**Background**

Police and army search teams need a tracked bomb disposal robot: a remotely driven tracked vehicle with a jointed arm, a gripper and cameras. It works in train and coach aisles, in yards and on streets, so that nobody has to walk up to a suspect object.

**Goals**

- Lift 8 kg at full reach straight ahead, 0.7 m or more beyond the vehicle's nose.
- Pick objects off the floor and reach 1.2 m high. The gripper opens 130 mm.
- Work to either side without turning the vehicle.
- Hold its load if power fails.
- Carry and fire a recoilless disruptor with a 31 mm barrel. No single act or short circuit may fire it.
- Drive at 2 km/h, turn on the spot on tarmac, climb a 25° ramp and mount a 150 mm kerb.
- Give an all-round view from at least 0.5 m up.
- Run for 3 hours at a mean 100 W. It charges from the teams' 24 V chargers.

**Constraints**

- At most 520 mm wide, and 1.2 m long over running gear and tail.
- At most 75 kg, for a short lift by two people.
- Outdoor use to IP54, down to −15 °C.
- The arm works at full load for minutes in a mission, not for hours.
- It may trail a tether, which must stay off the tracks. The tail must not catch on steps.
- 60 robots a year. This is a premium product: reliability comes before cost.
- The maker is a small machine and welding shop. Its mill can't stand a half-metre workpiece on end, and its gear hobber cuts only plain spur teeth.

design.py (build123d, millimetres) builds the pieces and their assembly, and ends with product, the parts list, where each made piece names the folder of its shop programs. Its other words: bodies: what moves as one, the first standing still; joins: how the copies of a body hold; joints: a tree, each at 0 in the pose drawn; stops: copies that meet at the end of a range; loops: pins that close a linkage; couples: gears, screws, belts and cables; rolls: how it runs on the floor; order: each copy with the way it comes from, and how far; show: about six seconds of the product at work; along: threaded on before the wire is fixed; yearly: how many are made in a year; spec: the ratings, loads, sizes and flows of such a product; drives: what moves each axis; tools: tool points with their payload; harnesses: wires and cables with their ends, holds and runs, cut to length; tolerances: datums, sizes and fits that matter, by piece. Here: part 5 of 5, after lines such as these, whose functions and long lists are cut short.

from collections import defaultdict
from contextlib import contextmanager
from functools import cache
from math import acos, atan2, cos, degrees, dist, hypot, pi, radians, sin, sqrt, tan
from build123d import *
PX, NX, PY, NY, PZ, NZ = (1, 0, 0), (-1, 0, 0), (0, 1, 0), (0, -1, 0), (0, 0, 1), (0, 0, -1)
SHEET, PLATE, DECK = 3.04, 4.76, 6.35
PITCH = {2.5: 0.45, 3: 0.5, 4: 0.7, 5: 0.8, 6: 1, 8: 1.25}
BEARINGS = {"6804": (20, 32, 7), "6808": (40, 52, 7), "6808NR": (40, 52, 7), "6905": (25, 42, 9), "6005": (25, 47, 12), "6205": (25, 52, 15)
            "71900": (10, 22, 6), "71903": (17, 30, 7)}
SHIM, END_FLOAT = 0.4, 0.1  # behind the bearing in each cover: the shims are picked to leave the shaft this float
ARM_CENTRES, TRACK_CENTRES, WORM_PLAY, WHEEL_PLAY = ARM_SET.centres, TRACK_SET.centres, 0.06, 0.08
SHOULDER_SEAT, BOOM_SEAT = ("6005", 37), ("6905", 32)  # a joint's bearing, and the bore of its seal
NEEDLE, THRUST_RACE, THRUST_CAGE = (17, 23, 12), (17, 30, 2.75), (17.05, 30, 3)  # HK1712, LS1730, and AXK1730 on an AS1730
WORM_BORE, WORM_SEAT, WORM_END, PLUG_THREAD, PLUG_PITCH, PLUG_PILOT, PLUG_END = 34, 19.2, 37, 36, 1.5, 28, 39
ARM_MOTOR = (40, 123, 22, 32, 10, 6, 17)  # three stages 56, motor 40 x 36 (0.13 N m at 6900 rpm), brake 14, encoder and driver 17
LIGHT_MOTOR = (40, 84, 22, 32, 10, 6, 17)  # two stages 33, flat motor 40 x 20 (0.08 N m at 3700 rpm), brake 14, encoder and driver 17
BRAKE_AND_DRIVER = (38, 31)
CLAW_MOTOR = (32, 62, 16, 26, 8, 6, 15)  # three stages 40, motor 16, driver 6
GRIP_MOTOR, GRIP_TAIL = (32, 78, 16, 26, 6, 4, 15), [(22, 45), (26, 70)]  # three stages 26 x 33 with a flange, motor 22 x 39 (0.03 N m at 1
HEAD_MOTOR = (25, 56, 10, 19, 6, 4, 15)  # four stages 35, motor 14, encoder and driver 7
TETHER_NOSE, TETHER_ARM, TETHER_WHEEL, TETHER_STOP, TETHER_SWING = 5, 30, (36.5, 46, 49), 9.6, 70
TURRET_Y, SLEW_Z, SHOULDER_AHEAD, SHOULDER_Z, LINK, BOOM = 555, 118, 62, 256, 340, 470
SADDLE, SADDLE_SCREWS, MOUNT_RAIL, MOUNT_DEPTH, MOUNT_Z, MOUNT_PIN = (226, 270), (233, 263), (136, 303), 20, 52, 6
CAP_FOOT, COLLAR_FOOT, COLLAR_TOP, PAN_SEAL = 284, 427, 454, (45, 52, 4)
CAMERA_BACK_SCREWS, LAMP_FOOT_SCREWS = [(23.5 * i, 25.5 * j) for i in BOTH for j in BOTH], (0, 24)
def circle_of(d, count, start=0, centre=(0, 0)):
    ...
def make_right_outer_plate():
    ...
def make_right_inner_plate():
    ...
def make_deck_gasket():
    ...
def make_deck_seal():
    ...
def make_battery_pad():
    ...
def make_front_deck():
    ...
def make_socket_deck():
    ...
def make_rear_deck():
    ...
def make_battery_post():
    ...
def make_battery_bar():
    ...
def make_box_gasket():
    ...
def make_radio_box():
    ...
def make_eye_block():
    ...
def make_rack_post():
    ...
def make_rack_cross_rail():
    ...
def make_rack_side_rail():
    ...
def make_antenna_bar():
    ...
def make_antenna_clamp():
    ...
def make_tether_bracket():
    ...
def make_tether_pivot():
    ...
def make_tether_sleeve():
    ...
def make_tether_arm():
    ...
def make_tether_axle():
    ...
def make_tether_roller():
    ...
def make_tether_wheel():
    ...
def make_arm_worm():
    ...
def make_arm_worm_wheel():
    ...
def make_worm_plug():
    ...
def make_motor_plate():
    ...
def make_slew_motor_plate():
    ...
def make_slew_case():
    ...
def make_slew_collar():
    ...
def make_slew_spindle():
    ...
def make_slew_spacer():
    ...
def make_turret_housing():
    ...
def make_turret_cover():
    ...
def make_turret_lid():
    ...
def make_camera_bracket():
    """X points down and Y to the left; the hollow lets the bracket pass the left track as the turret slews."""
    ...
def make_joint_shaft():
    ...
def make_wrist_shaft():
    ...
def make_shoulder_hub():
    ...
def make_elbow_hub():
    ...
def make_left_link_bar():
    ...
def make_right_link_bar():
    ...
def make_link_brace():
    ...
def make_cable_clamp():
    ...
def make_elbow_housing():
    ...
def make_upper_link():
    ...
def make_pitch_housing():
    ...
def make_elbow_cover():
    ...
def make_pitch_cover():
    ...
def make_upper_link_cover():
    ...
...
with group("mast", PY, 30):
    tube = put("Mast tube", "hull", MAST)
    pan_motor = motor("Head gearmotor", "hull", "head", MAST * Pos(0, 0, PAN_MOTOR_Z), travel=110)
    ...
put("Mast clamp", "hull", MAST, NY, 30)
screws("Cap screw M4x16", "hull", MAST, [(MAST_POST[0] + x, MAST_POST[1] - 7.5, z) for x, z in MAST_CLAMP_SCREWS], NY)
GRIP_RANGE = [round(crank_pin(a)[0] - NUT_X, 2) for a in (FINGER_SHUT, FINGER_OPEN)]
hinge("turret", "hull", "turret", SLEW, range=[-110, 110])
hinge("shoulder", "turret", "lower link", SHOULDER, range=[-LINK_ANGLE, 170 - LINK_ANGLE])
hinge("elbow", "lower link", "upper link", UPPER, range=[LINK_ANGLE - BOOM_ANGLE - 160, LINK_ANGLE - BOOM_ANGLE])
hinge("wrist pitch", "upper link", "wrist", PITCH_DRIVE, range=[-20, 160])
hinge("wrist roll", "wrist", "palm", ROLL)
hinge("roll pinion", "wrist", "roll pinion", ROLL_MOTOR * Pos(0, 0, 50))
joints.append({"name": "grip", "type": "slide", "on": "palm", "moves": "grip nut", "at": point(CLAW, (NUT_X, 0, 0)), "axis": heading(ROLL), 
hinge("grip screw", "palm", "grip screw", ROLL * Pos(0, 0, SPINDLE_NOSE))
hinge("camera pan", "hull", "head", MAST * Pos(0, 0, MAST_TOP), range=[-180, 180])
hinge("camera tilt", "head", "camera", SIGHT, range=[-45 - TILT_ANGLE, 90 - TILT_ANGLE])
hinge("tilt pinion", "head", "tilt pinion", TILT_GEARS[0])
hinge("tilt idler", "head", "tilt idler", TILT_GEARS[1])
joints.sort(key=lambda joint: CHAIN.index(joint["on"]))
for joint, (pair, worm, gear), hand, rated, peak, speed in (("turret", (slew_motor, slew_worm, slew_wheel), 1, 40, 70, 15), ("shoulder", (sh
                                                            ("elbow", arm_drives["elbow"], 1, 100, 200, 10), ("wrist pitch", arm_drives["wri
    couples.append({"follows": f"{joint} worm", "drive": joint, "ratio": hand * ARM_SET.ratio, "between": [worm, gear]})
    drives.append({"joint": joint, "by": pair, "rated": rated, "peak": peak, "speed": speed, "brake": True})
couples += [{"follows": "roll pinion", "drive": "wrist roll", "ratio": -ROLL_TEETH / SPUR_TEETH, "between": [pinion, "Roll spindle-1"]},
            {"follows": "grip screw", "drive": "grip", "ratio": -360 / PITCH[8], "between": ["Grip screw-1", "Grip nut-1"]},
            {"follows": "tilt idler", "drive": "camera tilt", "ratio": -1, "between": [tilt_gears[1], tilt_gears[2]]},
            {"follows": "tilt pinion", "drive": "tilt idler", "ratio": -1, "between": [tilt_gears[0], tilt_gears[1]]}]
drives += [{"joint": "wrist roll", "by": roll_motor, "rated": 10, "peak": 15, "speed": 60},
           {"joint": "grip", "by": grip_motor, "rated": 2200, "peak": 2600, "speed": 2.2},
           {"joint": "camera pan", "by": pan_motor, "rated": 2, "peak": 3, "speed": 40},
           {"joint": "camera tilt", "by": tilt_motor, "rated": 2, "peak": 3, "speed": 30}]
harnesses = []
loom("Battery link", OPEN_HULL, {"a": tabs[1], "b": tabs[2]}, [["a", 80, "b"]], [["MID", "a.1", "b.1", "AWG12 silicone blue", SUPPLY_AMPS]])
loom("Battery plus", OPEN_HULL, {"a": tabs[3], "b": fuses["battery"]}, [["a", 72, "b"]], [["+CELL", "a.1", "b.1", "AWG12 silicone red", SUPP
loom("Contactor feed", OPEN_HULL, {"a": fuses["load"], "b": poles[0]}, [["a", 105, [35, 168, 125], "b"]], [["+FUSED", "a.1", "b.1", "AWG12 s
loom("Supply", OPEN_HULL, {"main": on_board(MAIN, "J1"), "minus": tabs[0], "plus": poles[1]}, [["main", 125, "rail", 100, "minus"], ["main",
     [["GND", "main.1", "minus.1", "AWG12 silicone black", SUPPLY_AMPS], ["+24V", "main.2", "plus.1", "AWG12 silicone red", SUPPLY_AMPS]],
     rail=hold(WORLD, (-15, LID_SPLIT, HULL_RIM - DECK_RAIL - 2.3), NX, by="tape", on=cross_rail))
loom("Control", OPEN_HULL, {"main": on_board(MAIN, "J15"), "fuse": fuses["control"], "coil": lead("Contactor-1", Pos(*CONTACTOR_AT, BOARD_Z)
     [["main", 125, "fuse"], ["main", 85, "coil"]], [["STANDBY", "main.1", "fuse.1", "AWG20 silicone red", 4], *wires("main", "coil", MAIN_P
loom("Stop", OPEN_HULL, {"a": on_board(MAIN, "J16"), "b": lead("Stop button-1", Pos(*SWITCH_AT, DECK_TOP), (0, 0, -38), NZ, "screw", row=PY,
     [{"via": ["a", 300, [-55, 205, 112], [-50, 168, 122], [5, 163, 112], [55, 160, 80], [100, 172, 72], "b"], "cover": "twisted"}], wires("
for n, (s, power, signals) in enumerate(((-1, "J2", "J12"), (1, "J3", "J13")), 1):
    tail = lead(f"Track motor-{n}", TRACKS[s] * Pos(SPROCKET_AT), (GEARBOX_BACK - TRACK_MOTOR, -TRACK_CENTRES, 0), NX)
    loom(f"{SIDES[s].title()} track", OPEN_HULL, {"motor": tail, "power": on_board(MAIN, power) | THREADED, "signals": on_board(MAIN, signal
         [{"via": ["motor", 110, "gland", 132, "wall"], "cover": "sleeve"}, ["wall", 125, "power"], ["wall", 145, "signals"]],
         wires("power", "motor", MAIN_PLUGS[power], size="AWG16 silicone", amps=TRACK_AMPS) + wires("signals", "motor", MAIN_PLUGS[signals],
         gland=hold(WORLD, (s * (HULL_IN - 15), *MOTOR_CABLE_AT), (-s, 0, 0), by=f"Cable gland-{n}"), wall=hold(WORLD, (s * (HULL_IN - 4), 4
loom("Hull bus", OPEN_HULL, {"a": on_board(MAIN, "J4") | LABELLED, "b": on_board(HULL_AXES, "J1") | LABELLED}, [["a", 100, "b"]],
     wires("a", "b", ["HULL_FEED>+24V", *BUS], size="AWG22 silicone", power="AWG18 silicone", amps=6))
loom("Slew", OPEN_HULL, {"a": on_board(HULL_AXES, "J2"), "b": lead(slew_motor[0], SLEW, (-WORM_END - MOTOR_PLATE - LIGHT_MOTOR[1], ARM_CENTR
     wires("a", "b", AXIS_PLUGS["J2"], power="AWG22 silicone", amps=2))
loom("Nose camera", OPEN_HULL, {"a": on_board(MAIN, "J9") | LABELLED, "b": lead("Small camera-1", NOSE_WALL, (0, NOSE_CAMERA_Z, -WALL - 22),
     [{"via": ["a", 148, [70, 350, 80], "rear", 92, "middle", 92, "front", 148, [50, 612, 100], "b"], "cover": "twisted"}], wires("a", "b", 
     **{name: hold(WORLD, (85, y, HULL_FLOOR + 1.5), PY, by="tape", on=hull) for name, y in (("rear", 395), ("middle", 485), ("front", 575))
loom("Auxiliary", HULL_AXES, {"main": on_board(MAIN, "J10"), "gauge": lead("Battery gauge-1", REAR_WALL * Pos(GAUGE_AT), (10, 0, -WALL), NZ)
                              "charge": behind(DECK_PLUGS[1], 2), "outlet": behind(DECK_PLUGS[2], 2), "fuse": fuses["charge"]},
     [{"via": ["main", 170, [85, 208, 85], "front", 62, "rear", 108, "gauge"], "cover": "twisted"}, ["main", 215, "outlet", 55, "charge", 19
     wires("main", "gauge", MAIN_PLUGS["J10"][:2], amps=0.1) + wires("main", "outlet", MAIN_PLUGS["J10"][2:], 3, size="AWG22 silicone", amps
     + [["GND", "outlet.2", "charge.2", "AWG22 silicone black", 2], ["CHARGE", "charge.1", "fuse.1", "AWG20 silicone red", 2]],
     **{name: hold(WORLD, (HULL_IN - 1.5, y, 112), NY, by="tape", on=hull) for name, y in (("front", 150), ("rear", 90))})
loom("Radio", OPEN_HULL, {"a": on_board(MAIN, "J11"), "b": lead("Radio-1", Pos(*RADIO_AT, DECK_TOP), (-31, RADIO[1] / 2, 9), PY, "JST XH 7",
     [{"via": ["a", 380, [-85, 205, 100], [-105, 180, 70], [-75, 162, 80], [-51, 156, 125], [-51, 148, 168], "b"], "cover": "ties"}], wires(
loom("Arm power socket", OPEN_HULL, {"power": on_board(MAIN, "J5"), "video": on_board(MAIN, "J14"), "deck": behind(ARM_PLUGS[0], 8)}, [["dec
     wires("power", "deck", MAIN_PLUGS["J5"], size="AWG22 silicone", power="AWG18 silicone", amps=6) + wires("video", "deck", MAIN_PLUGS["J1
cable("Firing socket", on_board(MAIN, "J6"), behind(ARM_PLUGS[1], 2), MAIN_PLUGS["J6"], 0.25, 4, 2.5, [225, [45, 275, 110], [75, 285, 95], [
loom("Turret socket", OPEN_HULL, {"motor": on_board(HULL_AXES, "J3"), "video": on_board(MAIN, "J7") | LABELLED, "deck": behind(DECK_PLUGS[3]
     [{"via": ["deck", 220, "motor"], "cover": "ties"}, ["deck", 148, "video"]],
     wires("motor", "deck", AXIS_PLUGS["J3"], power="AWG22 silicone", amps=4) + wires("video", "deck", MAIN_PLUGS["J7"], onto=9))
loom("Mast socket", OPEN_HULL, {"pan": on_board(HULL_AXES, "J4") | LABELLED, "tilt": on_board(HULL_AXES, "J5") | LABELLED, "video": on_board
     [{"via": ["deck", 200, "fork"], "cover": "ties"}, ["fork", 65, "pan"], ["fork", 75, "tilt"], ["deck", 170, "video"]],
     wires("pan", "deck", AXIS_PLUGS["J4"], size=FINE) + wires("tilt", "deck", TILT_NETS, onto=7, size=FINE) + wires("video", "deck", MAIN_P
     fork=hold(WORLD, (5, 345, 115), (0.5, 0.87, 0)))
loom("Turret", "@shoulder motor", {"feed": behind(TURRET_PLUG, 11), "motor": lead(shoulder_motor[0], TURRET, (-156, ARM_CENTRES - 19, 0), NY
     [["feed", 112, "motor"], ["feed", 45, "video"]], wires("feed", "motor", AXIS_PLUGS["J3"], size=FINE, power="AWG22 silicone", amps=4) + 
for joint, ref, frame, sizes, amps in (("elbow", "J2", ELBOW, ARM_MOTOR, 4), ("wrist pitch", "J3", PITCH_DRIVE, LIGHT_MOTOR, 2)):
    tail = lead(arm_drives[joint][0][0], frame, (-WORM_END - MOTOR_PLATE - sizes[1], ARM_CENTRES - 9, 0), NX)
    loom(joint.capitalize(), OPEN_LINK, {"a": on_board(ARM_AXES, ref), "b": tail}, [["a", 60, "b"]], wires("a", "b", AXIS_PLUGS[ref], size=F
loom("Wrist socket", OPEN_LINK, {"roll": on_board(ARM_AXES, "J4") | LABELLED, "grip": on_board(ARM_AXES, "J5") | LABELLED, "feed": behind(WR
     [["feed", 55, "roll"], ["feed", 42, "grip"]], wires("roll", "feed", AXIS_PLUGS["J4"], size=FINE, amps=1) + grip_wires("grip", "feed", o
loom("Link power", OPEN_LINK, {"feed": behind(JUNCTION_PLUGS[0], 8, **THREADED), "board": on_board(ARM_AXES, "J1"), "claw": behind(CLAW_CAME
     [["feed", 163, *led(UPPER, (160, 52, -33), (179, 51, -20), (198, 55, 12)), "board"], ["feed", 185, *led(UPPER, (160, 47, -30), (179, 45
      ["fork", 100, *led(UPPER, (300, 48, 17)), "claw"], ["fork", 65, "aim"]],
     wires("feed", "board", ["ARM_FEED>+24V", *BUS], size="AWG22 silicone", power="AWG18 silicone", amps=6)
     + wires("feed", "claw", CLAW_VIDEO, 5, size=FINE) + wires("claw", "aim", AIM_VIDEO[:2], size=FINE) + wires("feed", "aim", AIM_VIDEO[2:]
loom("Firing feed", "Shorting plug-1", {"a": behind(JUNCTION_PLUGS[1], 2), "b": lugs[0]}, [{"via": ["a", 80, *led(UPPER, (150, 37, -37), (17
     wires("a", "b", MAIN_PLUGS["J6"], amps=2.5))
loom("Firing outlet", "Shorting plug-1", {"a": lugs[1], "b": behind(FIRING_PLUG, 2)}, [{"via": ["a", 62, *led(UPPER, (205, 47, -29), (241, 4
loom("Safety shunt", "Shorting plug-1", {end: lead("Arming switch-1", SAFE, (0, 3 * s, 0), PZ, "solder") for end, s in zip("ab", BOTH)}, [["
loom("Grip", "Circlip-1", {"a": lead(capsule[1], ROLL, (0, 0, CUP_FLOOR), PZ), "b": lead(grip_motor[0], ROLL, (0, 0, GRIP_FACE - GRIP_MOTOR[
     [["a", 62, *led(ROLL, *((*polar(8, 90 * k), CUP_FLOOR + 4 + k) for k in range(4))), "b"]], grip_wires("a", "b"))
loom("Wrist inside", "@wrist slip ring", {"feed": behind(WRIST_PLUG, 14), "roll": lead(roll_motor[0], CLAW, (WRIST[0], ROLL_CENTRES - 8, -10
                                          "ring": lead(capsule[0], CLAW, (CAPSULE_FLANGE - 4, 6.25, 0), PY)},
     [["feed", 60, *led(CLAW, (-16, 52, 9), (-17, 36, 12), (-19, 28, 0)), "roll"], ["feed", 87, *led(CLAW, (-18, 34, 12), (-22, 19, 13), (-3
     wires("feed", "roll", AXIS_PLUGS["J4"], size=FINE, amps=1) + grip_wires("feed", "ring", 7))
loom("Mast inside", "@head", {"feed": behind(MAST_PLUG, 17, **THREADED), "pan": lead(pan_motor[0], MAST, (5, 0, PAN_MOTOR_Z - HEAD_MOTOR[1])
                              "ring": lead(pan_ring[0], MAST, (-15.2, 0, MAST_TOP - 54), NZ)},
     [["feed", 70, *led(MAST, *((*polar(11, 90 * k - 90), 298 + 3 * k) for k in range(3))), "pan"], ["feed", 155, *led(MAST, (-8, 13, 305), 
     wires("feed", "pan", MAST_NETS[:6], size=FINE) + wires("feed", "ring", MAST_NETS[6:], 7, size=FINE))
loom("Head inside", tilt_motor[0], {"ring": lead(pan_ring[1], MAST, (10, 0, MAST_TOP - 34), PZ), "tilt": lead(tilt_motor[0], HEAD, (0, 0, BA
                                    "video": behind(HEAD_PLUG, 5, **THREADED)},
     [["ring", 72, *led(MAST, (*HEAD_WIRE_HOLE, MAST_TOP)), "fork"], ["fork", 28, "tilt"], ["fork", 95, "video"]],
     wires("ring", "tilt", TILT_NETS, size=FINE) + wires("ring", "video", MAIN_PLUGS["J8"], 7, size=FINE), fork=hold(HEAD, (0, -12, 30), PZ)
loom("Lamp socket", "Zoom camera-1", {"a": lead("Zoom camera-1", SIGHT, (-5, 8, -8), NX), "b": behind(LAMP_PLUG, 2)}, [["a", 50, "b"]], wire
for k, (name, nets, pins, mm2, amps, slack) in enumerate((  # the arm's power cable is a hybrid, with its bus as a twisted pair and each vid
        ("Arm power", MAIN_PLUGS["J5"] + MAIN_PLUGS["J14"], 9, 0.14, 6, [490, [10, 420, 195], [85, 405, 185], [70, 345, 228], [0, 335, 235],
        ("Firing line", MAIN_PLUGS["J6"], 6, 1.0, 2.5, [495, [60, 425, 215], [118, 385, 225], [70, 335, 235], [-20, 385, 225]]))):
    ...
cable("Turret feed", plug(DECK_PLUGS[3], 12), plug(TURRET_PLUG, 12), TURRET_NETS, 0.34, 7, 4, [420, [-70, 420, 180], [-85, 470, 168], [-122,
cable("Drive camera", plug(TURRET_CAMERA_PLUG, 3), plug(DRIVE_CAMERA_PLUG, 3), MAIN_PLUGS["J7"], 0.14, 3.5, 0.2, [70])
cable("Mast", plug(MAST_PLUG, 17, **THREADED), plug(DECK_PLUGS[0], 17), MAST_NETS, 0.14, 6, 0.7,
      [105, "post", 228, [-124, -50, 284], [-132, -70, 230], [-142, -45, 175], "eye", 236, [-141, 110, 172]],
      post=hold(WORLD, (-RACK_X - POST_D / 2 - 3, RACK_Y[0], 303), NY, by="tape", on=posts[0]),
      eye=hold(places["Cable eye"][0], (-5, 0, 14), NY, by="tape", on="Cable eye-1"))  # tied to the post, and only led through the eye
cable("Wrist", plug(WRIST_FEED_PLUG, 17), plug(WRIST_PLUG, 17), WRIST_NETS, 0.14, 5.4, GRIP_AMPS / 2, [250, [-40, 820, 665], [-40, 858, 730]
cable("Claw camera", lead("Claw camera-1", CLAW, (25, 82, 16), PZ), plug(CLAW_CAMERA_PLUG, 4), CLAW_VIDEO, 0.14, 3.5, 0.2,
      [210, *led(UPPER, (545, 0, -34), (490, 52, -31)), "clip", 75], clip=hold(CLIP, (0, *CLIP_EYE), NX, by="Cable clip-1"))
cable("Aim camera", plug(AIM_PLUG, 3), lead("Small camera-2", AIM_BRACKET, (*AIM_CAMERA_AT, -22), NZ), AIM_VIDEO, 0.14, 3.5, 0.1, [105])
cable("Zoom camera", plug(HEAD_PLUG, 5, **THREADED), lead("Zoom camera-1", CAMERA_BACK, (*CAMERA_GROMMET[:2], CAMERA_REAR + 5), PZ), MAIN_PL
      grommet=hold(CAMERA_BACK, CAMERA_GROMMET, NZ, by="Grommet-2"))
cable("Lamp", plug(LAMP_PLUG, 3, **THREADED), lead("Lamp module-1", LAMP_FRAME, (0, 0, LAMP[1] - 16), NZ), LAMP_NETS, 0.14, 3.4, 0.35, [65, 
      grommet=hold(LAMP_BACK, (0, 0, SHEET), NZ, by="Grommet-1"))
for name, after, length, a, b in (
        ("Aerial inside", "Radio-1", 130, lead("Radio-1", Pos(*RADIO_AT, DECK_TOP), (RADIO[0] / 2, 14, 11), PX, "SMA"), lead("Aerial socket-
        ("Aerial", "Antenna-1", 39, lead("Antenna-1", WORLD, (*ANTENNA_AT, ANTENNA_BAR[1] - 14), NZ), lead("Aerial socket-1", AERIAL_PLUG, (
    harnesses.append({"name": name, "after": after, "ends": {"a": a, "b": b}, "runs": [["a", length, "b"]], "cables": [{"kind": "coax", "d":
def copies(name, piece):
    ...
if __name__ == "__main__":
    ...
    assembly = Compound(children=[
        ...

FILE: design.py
        *copies("Right inner plate", make_right_inner_plate()),  # Right inner plate
        *copies("Right outer plate", make_right_outer_plate()),  # Right outer plate
        *copies("Tether bracket", make_tether_bracket()),  # Tether bracket
        *copies("Sealing washer M6", make_ring(*SEALING_WASHERS[6])),  # Sealing washer M6
        *copies("Hex bolt M6x20", make_screw("Hex bolt", 6, 20)),  # Hex bolt M6x20
        *copies("Pin 8x70", make_pin(8, 70)),  # Pin 8x70
        *copies("Set screw M4x6", make_screw("Set screw", 4, 6)),  # Set screw M4x6
        *copies("Button screw M4x6", make_screw("Button screw", 4, 6)),  # Button screw M4x6
        *copies("Tether pivot", make_tether_pivot()),  # Tether pivot
        *copies("Pin 4x70", make_pin(4, 70)),  # Pin 4x70
        *copies("Tether sleeve", make_tether_sleeve()),  # Tether sleeve
        *copies("Tether arm", make_tether_arm()),  # Tether arm
        *copies("Tether axle", make_tether_axle()),  # Tether axle
        *copies("Tether roller", make_tether_roller()),  # Tether roller
        *copies("Tether wheel", make_tether_wheel()),  # Tether wheel
        *copies("Button screw M8x20, thread lock", make_screw("Button screw", 8, 20)),  # Button screw M8x20, thread lock
        *copies("Small camera", make_bullet_camera(26, 22)),  # Small camera
        *copies("Battery gauge", make_battery_gauge()),  # Battery gauge
        *copies("Main board", make_main_board()),  # Main board
        *copies("Axis board", make_axis_board()),  # Axis board
        *copies("Arm axis board", make_axis_board()),  # Arm axis board
        *copies("Fuse block", make_fuse_block()),  # Fuse block
        *copies("Contactor", make_contactor()),  # Contactor
        *copies("Button screw M3x6", make_screw("Button screw", 3, 6)),  # Button screw M3x6
        *copies("Battery post", make_battery_post()),  # Battery post
        *copies("Sealing washer M5", make_ring(*SEALING_WASHERS[5])),  # Sealing washer M5
        *copies("Battery", make_battery()),  # Battery
        *copies("Battery handle", make_battery_handle()),  # Battery handle
        *copies("Battery bar", make_battery_bar()),  # Battery bar
        *copies("Battery pad", make_battery_pad()),  # Battery pad
        *copies("Button screw M5x12", make_screw("Button screw", 5, 12)),  # Button screw M5x12
        *copies("Deck gasket", make_deck_gasket()),  # Deck gasket
        *copies("Slew case", make_slew_case()),  # Slew case
        *copies("Slew motor plate", make_slew_motor_plate()),  # Slew motor plate
        *copies("Light gearmotor", make_gearmotor(LIGHT_MOTOR, BRAKE_AND_DRIVER)),  # Light gearmotor
        *copies("Light gearmotor shaft", make_motor_shaft(LIGHT_MOTOR)),  # Light gearmotor shaft
        *copies("Countersunk screw M3x16", make_screw("Countersunk screw", 3, 16)),  # Countersunk screw M3x16
        *copies("Arm worm", make_arm_worm()),  # Arm worm
        *copies("Needle bearing", make_ring(NEEDLE[0] + 0.03, *NEEDLE[1:])),  # Needle bearing
        *copies("Needle thrust bearing", make_ring(*THRUST_CAGE)),  # Needle thrust bearing
        *copies("Needle thrust race", make_ring(*THRUST_RACE)),  # Needle thrust race
        *copies("Worm plug", make_worm_plug()),  # Worm plug
        *copies("Front deck", make_front_deck()),  # Front deck
        *copies("Deck seal", make_deck_seal()),  # Deck seal
        *copies("Countersunk screw M8x16", make_screw("Countersunk screw", 8, 16)),  # Countersunk screw M8x16
        *copies("Turret housing", make_turret_housing()),  # Turret housing
        *copies("Slew spindle", make_slew_spindle()),  # Slew spindle
        *copies("Countersunk screw M6x20", make_screw("Countersunk screw", 6, 20)),  # Countersunk screw M6x20
        *copies("Bearing 6008 outer ring", make_outer_ring("6008")),  # Bearing 6008 outer ring
        *copies("Bearing 6008 inner ring", make_inner_ring("6008")),  # Bearing 6008 inner ring
        *copies("Slew collar", make_slew_collar()),  # Slew collar
        *copies("Arm worm wheel", make_arm_worm_wheel()),  # Arm worm wheel
        *copies("Motor plate", make_motor_plate()),  # Motor plate
        *copies("Arm gearmotor", make_gearmotor(ARM_MOTOR, BRAKE_AND_DRIVER)),  # Arm gearmotor
        *copies("Arm gearmotor shaft", make_motor_shaft(ARM_MOTOR)),  # Arm gearmotor shaft
        *copies("Countersunk screw M4x16", make_screw("Countersunk screw", 4, 16)),  # Countersunk screw M4x16
        *copies("Joint shaft", make_joint_shaft()),  # Joint shaft
        *copies("Bearing 6005 outer ring", make_outer_ring("6005")),  # Bearing 6005 outer ring
        *copies("Bearing 6005 inner ring", make_inner_ring("6005")),  # Bearing 6005 inner ring
        *copies("Shim 6005", make_ring(*SHIMS["6005"], SHIM)),  # Shim 6005
        *copies("Bearing 6205 outer ring", make_outer_ring("6205")),  # Bearing 6205 outer ring
        *copies("Bearing 6205 inner ring", make_inner_ring("6205")),  # Bearing 6205 inner ring
        *copies("Bearing 6905 outer ring", make_outer_ring("6905")),  # Bearing 6905 outer ring
        *copies("Bearing 6905 inner ring", make_inner_ring("6905")),  # Bearing 6905 inner ring
        *copies("Shim 6905", make_ring(*SHIMS["6905"], SHIM)),  # Shim 6905
        *copies("Turret cover", make_turret_cover()),  # Turret cover
        *copies("Turret lid", make_turret_lid()),  # Turret lid
        *copies("Socket M17", make_socket(17)),  # Socket M17
        *copies("Angled plug M17", make_angled_plug(17)),  # Angled plug M17
        *copies("Socket M8", make_socket(8)),  # Socket M8
        *copies("Black plug M8", make_angled_plug(8)),  # Black plug M8
        *copies("Countersunk screw M3x12", make_screw("Countersunk screw", 3, 12)),  # Countersunk screw M3x12
        *copies("Joint seal", make_ring(25, 32, 4)),  # Joint seal
        *copies("Shoulder seal", make_ring(30, SHOULDER_SEAT[1], 4)),  # Shoulder seal
        *copies("Grease cap", make_grease_cap()),  # Grease cap
        *copies("Slew spacer", make_slew_spacer()),  # Slew spacer
        *copies("Shaft washer", make_ring(8.4, 30, 2)),  # Shaft washer
        *copies("Socket deck", make_socket_deck()),  # Socket deck
        *copies("Rear deck", make_rear_deck()),  # Rear deck
        *copies("Radio", make_radio()),  # Radio
        *copies("Button screw M3x8", make_screw("Button screw", 3, 8)),  # Button screw M3x8
        *copies("Box gasket", make_box_gasket()),  # Box gasket
        *copies("Radio box", make_radio_box()),  # Radio box
        *copies("Aerial socket", make_aerial_socket()),  # Aerial socket
        *copies("Aerial nut", make_panel_nut(SMA_THREAD, 8, 2)),  # Aerial nut
        *copies("Stop button", make_stop_button()),  # Stop button
        *copies("Socket M23", make_socket(23)),  # Socket M23
        *copies("Angled plug M23", make_angled_plug(23)),  # Angled plug M23
        *copies("Socket M12", make_socket(12)),  # Socket M12
        *copies("Black plug M12", make_angled_plug(12)),  # Black plug M12
        *copies("Socket cap", make_socket_cap()),  # Socket cap
        *copies("Eye block", make_eye_block()),  # Eye block
        *copies("Cap screw M4x14", make_screw("Cap screw", 4, 14)),  # Cap screw M4x14
        *copies("Cable eye", make_cable_eye()),  # Cable eye
        *copies("Rack post", make_rack_post()),  # Rack post
        *copies("Rack side rail", make_rack_side_rail()),  # Rack side rail
        *copies("Rack cross rail", make_rack_cross_rail()),  # Rack cross rail
        *copies("Set screw M5x6", make_screw("Set screw", 5, 6)),  # Set screw M5x6
        *copies("Antenna bar", make_antenna_bar()),  # Antenna bar
        *copies("Antenna clamp", make_antenna_clamp()),  # Antenna clamp
        *copies("Short knob", make_knob(28)),  # Short knob
        *copies("Antenna", make_antenna()),  # Antenna
        *copies("Shoulder hub", make_shoulder_hub()),  # Shoulder hub
        *copies("Pin 5x16", make_pin(5, 16)),  # Pin 5x16
        *copies("Right link bar", make_right_link_bar()),  # Right link bar
        *copies("Link brace", make_link_brace()),  # Link brace
        *copies("Button screw M5x25", make_screw("Button screw", 5, 25)),  # Button screw M5x25
        *copies("Cap screw M5x20", make_screw("Cap screw", 5, 20)),  # Cap screw M5x20
        *copies("Upper link", make_upper_link()),  # Upper link
        *copies("Elbow housing", make_elbow_housing()),  # Elbow housing
        *copies("Pitch housing", make_pitch_housing()),  # Pitch housing
        *copies("Pin 8x20", make_pin(8, 20)),  # Pin 8x20
        *copies("Wrist shaft", make_wrist_shaft()),  # Wrist shaft
        *copies("Yellow plug M8", make_angled_plug(8)),  # Yellow plug M8
        *copies("Yellow plug M12", make_angled_plug(12)),  # Yellow plug M12
        *copies("Junction box", make_junction_box()),  # Junction box
        *copies("Straight plug M23", make_straight_plug(23)),  # Straight plug M23
        *copies("Arming switch", make_arming_switch()),  # Arming switch
        *copies("Socket M9", make_socket(9)),  # Socket M9
        *copies("Shorting plug", make_straight_plug(9)),  # Shorting plug
        *copies("Cap screw M3x20", make_screw("Cap screw", 3, 20)),  # Cap screw M3x20
        *copies("Upper link cover", make_upper_link_cover()),  # Upper link cover
        *copies("Elbow cover", make_elbow_cover()),  # Elbow cover
        *copies("Pitch cover", make_pitch_cover()),  # Pitch cover
        *copies("Cable clip", make_cable_clip()),  # Cable clip
        *copies("Countersunk screw M3x8", make_screw("Countersunk screw", 3, 8)),  # Countersunk screw M3x8
        *copies("Elbow hub", make_elbow_hub()),  # Elbow hub
        *copies("Left link bar", make_left_link_bar()),  # Left link bar
        *copies("Cable clamp", make_cable_clamp()),  # Cable clamp
        *copies("Button screw M4x20", make_screw("Button screw", 4, 20)),  # Button screw M4x20
        *copies("Camera bracket", make_camera_bracket()),  # Camera bracket
        *copies("Drive camera", make_bullet_camera(38, 58)),  # Drive camera
        *copies("Disruptor saddle", make_disruptor_saddle()),  # Disruptor saddle
        *copies("Disruptor rail", make_disruptor_rail()),  # Disruptor rail
        *copies("Disruptor clamp", make_disruptor_clamp()),  # Disruptor clamp
        *copies("Disruptor sleeve", make_disruptor_sleeve()),  # Disruptor sleeve
        *copies("Pin 6x12", make_pin(MOUNT_PIN, 12)),  # Pin 6x12
        *copies("Cap screw M6x30", make_screw("Cap screw", 6, 30)),  # Cap screw M6x30
        *copies("Button screw M5x30", make_screw("Button screw", 5, 30)),  # Button screw M5x30
        *copies("Aim bracket", make_aim_bracket()),  # Aim bracket
        *copies("Long knob", make_knob(45)),  # Long knob
        *copies("Wrist bracket", make_wrist_bracket()),  # Wrist bracket
        *copies("Wrist housing", make_wrist_housing()),  # Wrist housing
        *copies("Pin 5x20", make_pin(5, 20)),  # Pin 5x20
        *copies("Claw gearmotor", make_gearmotor(CLAW_MOTOR)),  # Claw gearmotor
        *copies("Claw gearmotor shaft", make_motor_shaft(CLAW_MOTOR)),  # Claw gearmotor shaft
        *copies("Roll spindle", make_roll_spindle()),  # Roll spindle
        *copies("Grip gearmotor", make_gearmotor(GRIP_MOTOR, *GRIP_TAIL)),  # Grip gearmotor
        *copies("Grip gearmotor shaft", make_motor_shaft(GRIP_MOTOR)),  # Grip gearmotor shaft
        *copies("Cap screw M3x12", make_screw("Cap screw", 3, 12)),  # Cap screw M3x12
        *copies("Bearing 6808 outer ring", make_outer_ring("6808")),  # Bearing 6808 outer ring
        *copies("Bearing 6808 inner ring", make_inner_ring("6808")),  # Bearing 6808 inner ring
        *copies("Roll pinion", make_roll_pinion()),  # Roll pinion
        *copies("Circlip", make_circlip()),  # Circlip
        *copies("Slip ring cup", make_slip_ring_cup()),  # Slip ring cup
        *copies("Wrist slip ring", make_capsule_stator()),  # Wrist slip ring
        *copies("Wrist slip ring rotor", make_pin(8, 14.4)),  # Wrist slip ring rotor
        *copies("Wrist cap", make_wrist_cap()),  # Wrist cap
        *copies("Button screw M3x10", make_screw("Button screw", 3, 10)),  # Button screw M3x10
        *copies("Wrist plate", make_wrist_plate()),  # Wrist plate
        *copies("Roll seal", make_ring(40, 47, 4)),  # Roll seal
        *copies("Thrust washer", make_ring(10.2, 18, 1.5)),  # Thrust washer
        *copies("Grip screw", make_grip_screw()),  # Grip screw
        *copies("Thrust bearing", make_ring(10.2, 18, 4)),  # Thrust bearing
        *copies("Thrust bearing race", make_ring(10, 17.8, 1.5)),  # Thrust bearing race
        *copies("Palm", make_palm()),  # Palm
        *copies("Cap screw M4x20", make_screw("Cap screw", 4, 20)),  # Cap screw M4x20
        *copies("Grip nut", make_grip_nut()),  # Grip nut
        *copies("Jaw", make_jaw()),  # Jaw
        *copies("Jaw pad", make_jaw_pad()),  # Jaw pad
        *copies("Finger crank", make_finger_crank()),  # Finger crank
        *copies("Finger link", make_finger_link()),  # Finger link
        *copies("Pin 5x28", make_pin(5, 28)),  # Pin 5x28
        *copies("Pin 5x40", make_pin(5, 40)),  # Pin 5x40
        *copies("Claw camera", make_claw_camera()),  # Claw camera
        *copies("Mast tube", make_mast_tube()),  # Mast tube
        *copies("Mast bracket", make_mast_bracket()),  # Mast bracket
        *copies("Head gearmotor", make_gearmotor(HEAD_MOTOR)),  # Head gearmotor
        *copies("Head gearmotor shaft", make_motor_shaft(HEAD_MOTOR)),  # Head gearmotor shaft
        *copies("Pan spindle", make_pan_spindle()),  # Pan spindle
        *copies("Pan collar", make_pan_collar()),  # Pan collar
        *copies("Pan seal", make_ring(*PAN_SEAL)),  # Pan seal
        *copies("Tilt barrel", make_tilt_barrel()),  # Tilt barrel
        *copies("Cap screw M4x35", make_screw("Cap screw", 4, 35)),  # Cap screw M4x35
        *copies("Pan slip ring", make_ring(26.06, 38, 18)),  # Pan slip ring
        *copies("Pan slip ring rotor", make_ring(12, 26, 20)),  # Pan slip ring rotor
        *copies("Tilt gear case", make_tilt_gear_case()),  # Tilt gear case
        *copies("Tilt bush", make_ring(10, 12, 7)),  # Tilt bush
        *copies("Tilt shaft", make_tilt_shaft()),  # Tilt shaft
        *copies("Camera case", make_camera_case()),  # Camera case
        *copies("Camera window", make_camera_window()),  # Camera window
        *copies("Lamp case", make_lamp_case()),  # Lamp case
        *copies("Lamp module", make_lamp_module()),  # Lamp module
        *copies("Lamp back", make_lamp_back()),  # Lamp back
        *copies("Grommet", make_grommet()),  # Grommet
        *copies("Zoom camera", make_zoom_camera()),  # Zoom camera
        *copies("Camera back", make_camera_back()),  # Camera back
        *copies("Tilt arm", make_tilt_arm()),  # Tilt arm
        *copies("Barrel cap", make_barrel_cap()),  # Barrel cap
        *copies("Cap screw M3x30", make_screw("Cap screw", 3, 30)),  # Cap screw M3x30
        *copies("Straight plug M8", make_straight_plug(8)),  # Straight plug M8
        *copies("Shoulder screw", make_shoulder_screw()),  # Shoulder screw
        *copies("Spur gear", make_spur_gear()),  # Spur gear
        *copies("Idler gear", make_idler_gear()),  # Idler gear
        *copies("Tilt gear cover", make_tilt_gear_cover()),  # Tilt gear cover
        *copies("Button screw M3x12", make_screw("Button screw", 3, 12)),  # Button screw M3x12
        *copies("Set screw M5x12, nylon patch", make_screw("Set screw", 5, 12)),  # Set screw M5x12, nylon patch
        *copies("Set screw M3x4", make_screw("Set screw", 3, 4)),  # Set screw M3x4
        *copies("Mast cap", make_mast_cap()),  # Mast cap
        *copies("Countersunk screw M3x20", make_screw("Countersunk screw", 3, 20)),  # Countersunk screw M3x20
        *copies("Mast clamp", make_mast_clamp()),  # Mast clamp
    ])

# ---------------------------------------------------------------- parts list

ALU, HARD_ALU, ALU_SHEET, ACETAL, STAINLESS, STEEL, BRONZE = ("aluminium 6061-T6", "aluminium 7075-T6", "aluminium 5052-H32", "acetal (POM)", "stainless steel 303",
                                                              "alloy steel 42CrMo4", "phosphor bronze")
GREY, BLACK, PALE, DARK_PLASTIC, YELLOW = "#55585b paint", "#222326 anodised aluminium", "#d8dadc anodised aluminium", "#1c1c1e plastic", "#e8b818 plastic"
MADE = [
    (ALU_SHEET, GREY, ["Hull tub", "Motor cover"]),
    (ALU, GREY, ["Nose wall", "Rear wall", "Deck rail", "Cross rail", "Front deck", "Socket deck", "Rear deck", "Radio box", "Eye block", "Left outer plate", "Left inner plate", "Right outer plate", "Right inner plate",
                 "Turret housing", "Turret cover", "Turret lid", "Left link bar", "Right link bar", "Link brace", "Upper link", "Elbow housing", "Pitch housing", "Upper link cover",
                 "Elbow cover", "Pitch cover"]),
    (ALU, BLACK, ["Wheel disc", "Sprocket disc", "Sprocket", "Track gearbox", "Gearbox lid", "Track spacer", "Stand off", "Tension block", "Tension stop", "Rack post",
                  "Rack cross rail", "Rack side rail", "Antenna bar", "Antenna clamp", "Tether bracket", "Tether arm", "Camera bracket", "Junction box", "Wrist bracket", "Wrist housing",
                  "Wrist plate", "Palm", "Jaw", "Mast bracket", "Mast clamp", "Mast tube", "Mast cap", "Pan collar", "Tilt barrel", "Tilt gear case", "Tilt gear cover", "Tilt arm",
                  "Barrel cap", "Camera case", "Camera back", "Lamp case", "Lamp back", "Aim bracket", "Left tension cheek", "Right tension cheek", "Road wheel", "Rear wheel"]),
    (ALU, PALE, ["Battery post", "Battery bar", "Tether sleeve", "Tether axle", "Worm plug", "Motor plate", "Slew motor plate", "Slew case", "Slew collar", "Disruptor saddle",
                 "Slip ring cup", "Disruptor rail", "Disruptor clamp", "Disruptor sleeve"]),
    (HARD_ALU, BLACK, ["Slew spindle", "Pan spindle", "Finger link", "Finger crank"]),
    (ACETAL, DARK_PLASTIC, ["Cable bush", "Track guide", "Battery tray", "Tether roller", "Tether wheel", "Cable clamp"]),
    (ACETAL, "#4a4c4e plastic", ["Track shoe"]),
    (ACETAL, "white plastic", ["Slide rail"]),
    (STAINLESS, "stainless steel", ["Handle stud", "Shoulder hub", "Elbow hub", "Slew spacer", "Spur gear", "Tether pivot"]),
    ("stainless steel 420", "stainless steel", ["Grip screw", "Tilt shaft"]),  # bar bought hardened and tempered to 700 MPa
    ("stainless steel 304", "stainless steel", ["Handle"]),
    (STEEL, "blackened steel", ["Sprocket axle", "Joint shaft", "Wrist shaft", "Roll spindle"]),
    (STEEL, "steel", ["Track worm", "Roll pinion"]),
    ("case-hardening steel 16MnCr5", "steel", ["Arm worm"]),
    (BRONZE, "bronze", ["Track worm wheel", "Arm worm wheel", "Grip nut", "Idler gear"]),  # the worm wheels from continuously cast CuSn12Ni2
    ("TPU", "#3a3a3b rubber", ["Cleat"]),
    ("rubber EPDM", "black rubber", ["Deck gasket", "Box gasket", "Deck seal", "Battery pad", "Jaw pad"]),
    ("PA12", DARK_PLASTIC, ["Wrist cap"]),
    ("FR4", "green plastic", ["Main board", "Axis board", "Arm axis board"]),
]


def thread(male, d, pitch, start, end, at=(0, 0)):
    return {"male": male, "d": d, "pitch": pitch, "from": [*at, start], "to": [*at, end]}


def plug_thread(x, way):
    return {"male": False, "d": PLUG_THREAD, "pitch": PLUG_PITCH, "from": [x + way * (PLUG_END - 2), ARM_CENTRES, 0], "to": [x + way * (PLUG_PILOT + 1), ARM_CENTRES, 0]}


def bought(label, finish, material, grams, *threads, **more):
    return {"bought": label, "finish": finish, "material": material, "grams": grams, **({"threads": list(threads)} if threads else {}), **more}


pieces = {name: {"folder": name.lower().replace(" ", "_"), "material": material, "finish": finish} for material, finish, names in MADE for name in names}
for name, threads in {"Worm plug": [thread(True, PLUG_THREAD, PLUG_PITCH, PLUG_PILOT + 3, PLUG_END)], "Slew case": [plug_thread(0, 1)], "Turret housing": [plug_thread(0, 1)],
                      "Elbow housing": [plug_thread(0, -1)], "Pitch housing": [plug_thread(BOOM, 1)], "Handle stud": [thread(True, 5, PITCH[5], -12, -3)],
                      "Grip screw": [thread(True, 8, PITCH[8], 88, 124)], "Grip nut": [{"male": False, "d": 8, "pitch": PITCH[8], "from": [9, 0, 0], "to": [-9, 0, 0]}]}.items():
    pieces[name]["threads"] = threads
for name in places:
    kind, _, size = name.partition(",")[0].rpartition(" ")
    if kind in SCREW_KINDS:
        pieces[name] = {"bought": f"{SCREW_KINDS[kind]} {size}", "finish": "stainless steel" if kind in ("Hex bolt", "Button screw") else "#3c3e40 stainless steel"}
    elif kind == "Pin":
        pieces[name] = {"bought": f"ISO2338 {size}", "finish": "stainless steel"}
for size, (bore, outside, width) in BEARINGS.items():
    label = f"{'angular contact' if size.startswith('7') else 'sealed'} ball bearing {size}{' C3' * size.endswith('NR')}, {bore} x {outside} x {width}"
    grams = 0.0043 * (outside ** 2 - bore ** 2) * width
    pieces |= {f"Bearing {size} {ring} ring": bought(label, "steel", "bearing steel 100Cr6", round(share * grams)) for ring, share in (("outer", 0.65), ("inner", 0.35))}
BRUSHLESS = "brushless motor with built-in four-quadrant driver and planetary gearhead"

for name, sizes, label, grams in (
        ("Arm gearmotor", ARM_MOTOR, f"{BRUSHLESS}, 40 mm, 24 V 100 W, 176:1, 16 N m at 39 rpm, with multi-turn absolute encoder and power-off brake 0.3 N m", 850),
        ("Light gearmotor", LIGHT_MOTOR, f"flat {BRUSHLESS}, 40 mm, 24 V 40 W, 64:1, 4.2 N m at 58 rpm, with multi-turn absolute encoder and power-off brake 0.2 N m", 500),
        ("Claw gearmotor", CLAW_MOTOR, f"flat {BRUSHLESS}, 32 mm, 24 V 20 W, 280:1, 8 N m at 13 rpm, with Hall encoder", 260),
        ("Grip gearmotor", GRIP_MOTOR, f"{BRUSHLESS}, 26 mm with a 32 mm flange, 24 V 36 W, 108:1, 2.6 N m at 105 rpm, with Hall encoder", 240),
        ("Head gearmotor", HEAD_MOTOR, f"flat {BRUSHLESS}, 25 mm, 24 V 3 W, 742:1, 2.2 N m at 7 rpm, with absolute encoder on its output", 120),
        ("Track motor", None, "DC servo motor with planetary gearhead, NEMA 23 flange, IP65, 24 V 250 W, 7:1, 2.8 N m at 850 rpm, with encoder and power-off brake 1 N m with hand release", 1850)):
    pieces[name] = bought(label, "black paint", "steel", grams, *(thread(False, 3, PITCH[3], 0, -8, p) for p in (circle_of(sizes[3], 4, 45) if sizes else ())))
    pieces[name + " shaft"] = bought(label, "steel", "steel", 20 if grams > 300 else 5)
for size, (panel, *_) in PLUGS.items():
    pieces[f"Socket M{size}"] = bought(f"M{size} panel socket, IP67", "nickel", "brass", size * size // 9, thread(True, panel, 1 if panel < 16 else 1.5, 0, -8), thread(True, size, COUPLING_PITCH[size], 3, 11))
for name, size, label, finish in (("Angled plug M23", 23, "angled plug", DARK_PLASTIC), ("Straight plug M23", 23, "straight plug", DARK_PLASTIC),
                                  ("Angled plug M17", 17, "angled plug", DARK_PLASTIC), ("Black plug M12", 12, "angled plug, black", DARK_PLASTIC),
                                  ("Yellow plug M12", 12, "angled plug, yellow", YELLOW), ("Socket cap", 12, "sealing cap", "nickel"), ("Shorting plug", 9, "shorting plug", DARK_PLASTIC),
                                  ("Black plug M8", 8, "angled plug, black", DARK_PLASTIC), ("Yellow plug M8", 8, "angled plug, yellow", YELLOW), ("Straight plug M8", 8, "straight plug, yellow", YELLOW)):
    pieces[name] = bought(f"M{size} {label}, IP67", finish, "PA6", size * size // 7, thread(False, size, COUPLING_PITCH[size], 4, 11))
for m, (bore, outside, _) in SEALING_WASHERS.items():
    pieces[f"Sealing washer M{m}"] = bought(f"bonded seal {bore} x {outside} x 1, steel with an NBR lip", "stainless steel", "stainless steel 304", round(0.07 * m, 1))
for size, (bore, outside) in SHIMS.items():
    pieces[f"Shim {size}"] = bought(f"bearing shims {bore} x {outside} in steps of 0.05, picked to about {SHIM}", "steel", "spring steel", 1)
pieces |= {
    "Track belt": bought("polyurethane toothed belt 800H300, 12.7 mm pitch, aramid cord, 2 mm weldable backing", "#2a2a2b rubber", "TPU", 950),
    "Axle seal": bought("shaft seal G 20x26x4", "black rubber", "rubber NBR", 2),
    "Joint seal": bought("shaft seal G 25x32x4", "black rubber", "rubber NBR", 2),
    "Shoulder seal": bought("shaft seal G 30x37x4", "black rubber", "rubber NBR", 2),
    "Worm seal": bought("shaft seal DIN 3760 A 20x30x7", "black rubber", "rubber NBR", 5),
    "Worm cap": bought("gearbox end cover EC 16x4, NBR on a steel cup", "black rubber", "rubber NBR", 2),
    "Needle bearing": bought("drawn cup needle bearing HK1712, 17 x 23 x 12", "steel", "bearing steel 100Cr6", 12),
    "Needle thrust bearing": bought("needle thrust bearing AXK1730 with washers AS1730 and LS1730, 17 x 30 x 5.75", "steel", "bearing steel 100Cr6", 8),
    "Needle thrust race": bought("needle thrust bearing AXK1730 with washers AS1730 and LS1730, 17 x 30 x 5.75", "steel", "bearing steel 100Cr6", 10),
    "Roll seal": bought("shaft seal G 40x47x4", "black rubber", "rubber NBR", 3),
    "Pan seal": bought("shaft seal G 45x52x4", "black rubber", "rubber NBR", 3),
    "Axle washer": bought("washer ISO 7093 M6, 6.4 x 18 x 1.6", "stainless steel", "stainless steel 304", 3),
    "Fork bush": bought("spacer sleeve 5.3 x 8 x 5", "stainless steel", "stainless steel 304", 1),
    "Shaft washer": bought("washer 8.4 x 30 x 2", "stainless steel", "stainless steel 304", 10),
    "Backing washer": bought("thick washer 8.4 x 30 x 4", "stainless steel", "stainless steel 304", 21),
    "Worm shim": bought("shims DIN 988 26 x 37, picked to about 0.4", "steel", "spring steel", 2),
    "Thrust washer": bought("bronze thrust washer 10 x 18 x 1.5", "bronze", BRONZE, 2),
    "Thrust bearing": bought("thrust ball bearing F10-18M, 10 x 18 x 5.5", "steel", "bearing steel 100Cr6", 4),
    "Thrust bearing race": bought("thrust ball bearing F10-18M, 10 x 18 x 5.5", "steel", "bearing steel 100Cr6", 2),
    "Tilt bush": bought("plain bearing bush 10 x 12 x 7", "bronze", "sintered bronze", 2),
    "Circlip": bought("spiral circlip without lugs for a 40 shaft, 37.5 x 45.5 x 1.75", "blackened steel", "spring steel", 6, flexible=True),
    "Shoulder screw": bought("shoulder screw ISO 7379 10 x 10, M8", "stainless steel", "stainless steel 304", 20, thread(True, 8, PITCH[8], 0, -11)),
    "Board stand-off": bought("blind self-clinching stand-off M3 x 10", "zinc steel", "steel", 1, thread(False, 3, PITCH[3], 10, 5)),
    "Cable gland": {"bought": "GLAND M16"},
    "Lock nut": {"bought": "ISO7040 M5", "finish": "stainless steel"},
    "Fuse block": bought("three-way fuse block with a slow 30 A, a 5 A and a 3 A fuse, 32 V", DARK_PLASTIC, "PA6", 45),
    "Contactor": bought("sealed DC contactor, normally open, 48 V 50 A either way, coil 24 V 2 W", DARK_PLASTIC, "PA6", 100),
    "Battery handle": bought("self-adhesive nylon carrying strap 25 wide, for 10 kg", DARK_PLASTIC, "PA6", 3),
    "Cable clip": bought("P-clip for 3.5 mm cable, M3", DARK_PLASTIC, "PA6", 0.3),
    "Vent plug": bought("membrane vent M12 x 1 with O-ring, IP67", DARK_PLASTIC, "PA6", 2, thread(True, 12, 1, 0, -7)),
    "Aerial socket": bought("SMA bulkhead adapter with O-ring, 50 ohm", "nickel", "brass", 5, thread(True, SMA_THREAD, SMA_PITCH, 0, -13)),
    "Aerial nut": bought("SMA panel nut 1/4-36", "nickel", "brass", 0.4, thread(False, SMA_THREAD, SMA_PITCH, 0, 2)),
    "Battery": bought("sealed lead-acid battery 12 V 15 Ah, 151 x 98 x 95", "dark grey plastic", "ABS", 4200),
    "Radio": bought("2.4 GHz radio module with four-channel video encoder, audio and a keyed safety output, 12 V 8 W", "aluminium", ALU, 150),
    "Stop button": bought("stop button, push to stop, twist to release, with a positively opening contact 24 V 10 A, M22", DARK_PLASTIC, "PA6", 70, thread(True, 22, 1, 0, -DECK - 1)),
    "Battery gauge": bought("panel battery gauge 24 V 0.2 W", "white plastic", "PC", 20),
    "Small camera": bought("colour camera with microphone, 12 V 1 W, M20 nose", BLACK, ALU, 35, thread(True, 20, 1, 0, 7)),
    "Drive camera": bought("colour camera with LED ring, 12 V 2 W, M20 nose, M8 socket", BLACK, ALU, 130, thread(True, 20, 1, 0, 7), thread(True, 8, 1, -61, -69)),
    "Claw camera": bought("box camera with LED light and foot, 12 V 2 W", "#85878a paint", ALU, 150),
    "Zoom camera": bought("zoom camera block with RS-485 control and a switched lamp output, 12 V 4 W", DARK_PLASTIC, "PC", 140, *({"male": False, "d": 3, "pitch": PITCH[3], "from": [x, -24, 0], "to": [x, -18, 0]} for x in LAMP_FOOT_SCREWS)),
    "Camera window": bought("glass window 45 x 35 x 2", "clear", "glass", 8),
    "Lamp module": bought("twin LED spot module with lenses, 12 V 4 W", "chrome", ALU, 40),
    "Antenna": bought("2.4 GHz rod antenna, glass-fibre sheath, M12 foot", DARK_PLASTIC, "PA6-GF30", 170, thread(True, 12, 1, 0, -14)),
    "Short knob": bought("star knob M6 x 28", DARK_PLASTIC, "PA6-GF30", 18, thread(True, 6, PITCH[6], 0, -28)),
    "Long knob": bought("star knob M6 x 45", DARK_PLASTIC, "PA6-GF30", 22, thread(True, 6, PITCH[6], 0, -45)),
    "Panel nut": bought("panel nut M12 x 1", "nickel", "brass", 1, thread(False, 12, 1, 0, 2.5)),
    "Grommet": bought("grommet for 3.5 mm cable, 8 mm hole, 3 mm wall", "black rubber", "rubber EPDM", 1),
    "Cable eye": bought("eye screw M4", "stainless steel", "stainless steel 304", 5, thread(True, 4, PITCH[4], 0, -5)),
    "Grease cap": bought("capped grease nipple M6", DARK_PLASTIC, "steel", 4, thread(True, 6, PITCH[6], 0, -3.5)),
    "Arming switch": bought("guarded two-pole changeover switch 24 V 5 A, M12", "#a8262a plastic", "PA6", 15, thread(True, 12, 1, 0, -8)),
    "Wrist slip ring": bought("capsule slip ring 12.5 mm, 8 x 2 A", DARK_PLASTIC, "PC", 8),
    "Wrist slip ring rotor": bought("capsule slip ring 12.5 mm, 8 x 2 A", DARK_PLASTIC, "PC", 2),
    "Pan slip ring": bought("through-bore slip ring 12 x 38, 12 x 2 A", DARK_PLASTIC, "PC", 35),
    "Pan slip ring rotor": bought("through-bore slip ring 12 x 38, 12 x 2 A", DARK_PLASTIC, "PC", 15),
}

product = {
    "name": "Tracked bomb disposal robot",
    "yearly": 60,
    "pieces": pieces,
    "bodies": bodies,
    "joins": joins,
    "joints": joints,
    "stops": [{"joint": "tether guide", "at": end, "between": [stop_pin, "Tether bracket-1"]} for end in (0, TETHER_SWING)],
    "loops": loops,
    "couples": couples,
    "drives": drives,
    # 8 kg at full reach ahead. To the side the tracks bear less: the controller limits slew and reach by the joint angles and the main board's tilt sensor, as if the gripper always held 8 kg
    "tools": [{"on": "Jaw-1", "at": point(CLAW, (270, 9, 0)), "payload_kg": 8}],
    "rolls": {"along": PY, "wheels": [[f"{side} wheel 2", bodies[f"{side} wheel 2"][0]] for side in SIDES.values()], "driven_by": "left wheel 2"},
    "tolerances": {"together": [[f"{end} hub", f"{side} link bar"] for end in ("Shoulder", "Elbow") for side in ("Left", "Right")]},
    "harnesses": harnesses,
    "order": benches[0],
    "show": [{"move": {"left track": 360, "right track": 360, "camera pan": -35, "camera tilt": 30}, "seconds": 1.5},
             {"move": {"shoulder": -80, "elbow": 38, "wrist pitch": 70, "grip": GRIP_RANGE[1], "camera pan": -8, "camera tilt": 5}, "seconds": 1.8},
             {"move": {"grip": 2}, "seconds": 0.6},
             {"move": {"shoulder": -15, "elbow": 20, "wrist pitch": 80, "wrist roll": 90, "camera tilt": 40}, "seconds": 1.5},
             {"move": {"turret": -90, "camera pan": -60, "wrist roll": 270}, "seconds": 1.5}],
    "spec": {"grams": 57700, "size": [452, None, None], "volts": 24, "watts": 100, "run_hours": 3, "ip": 54, "use": "outdoor"},
}
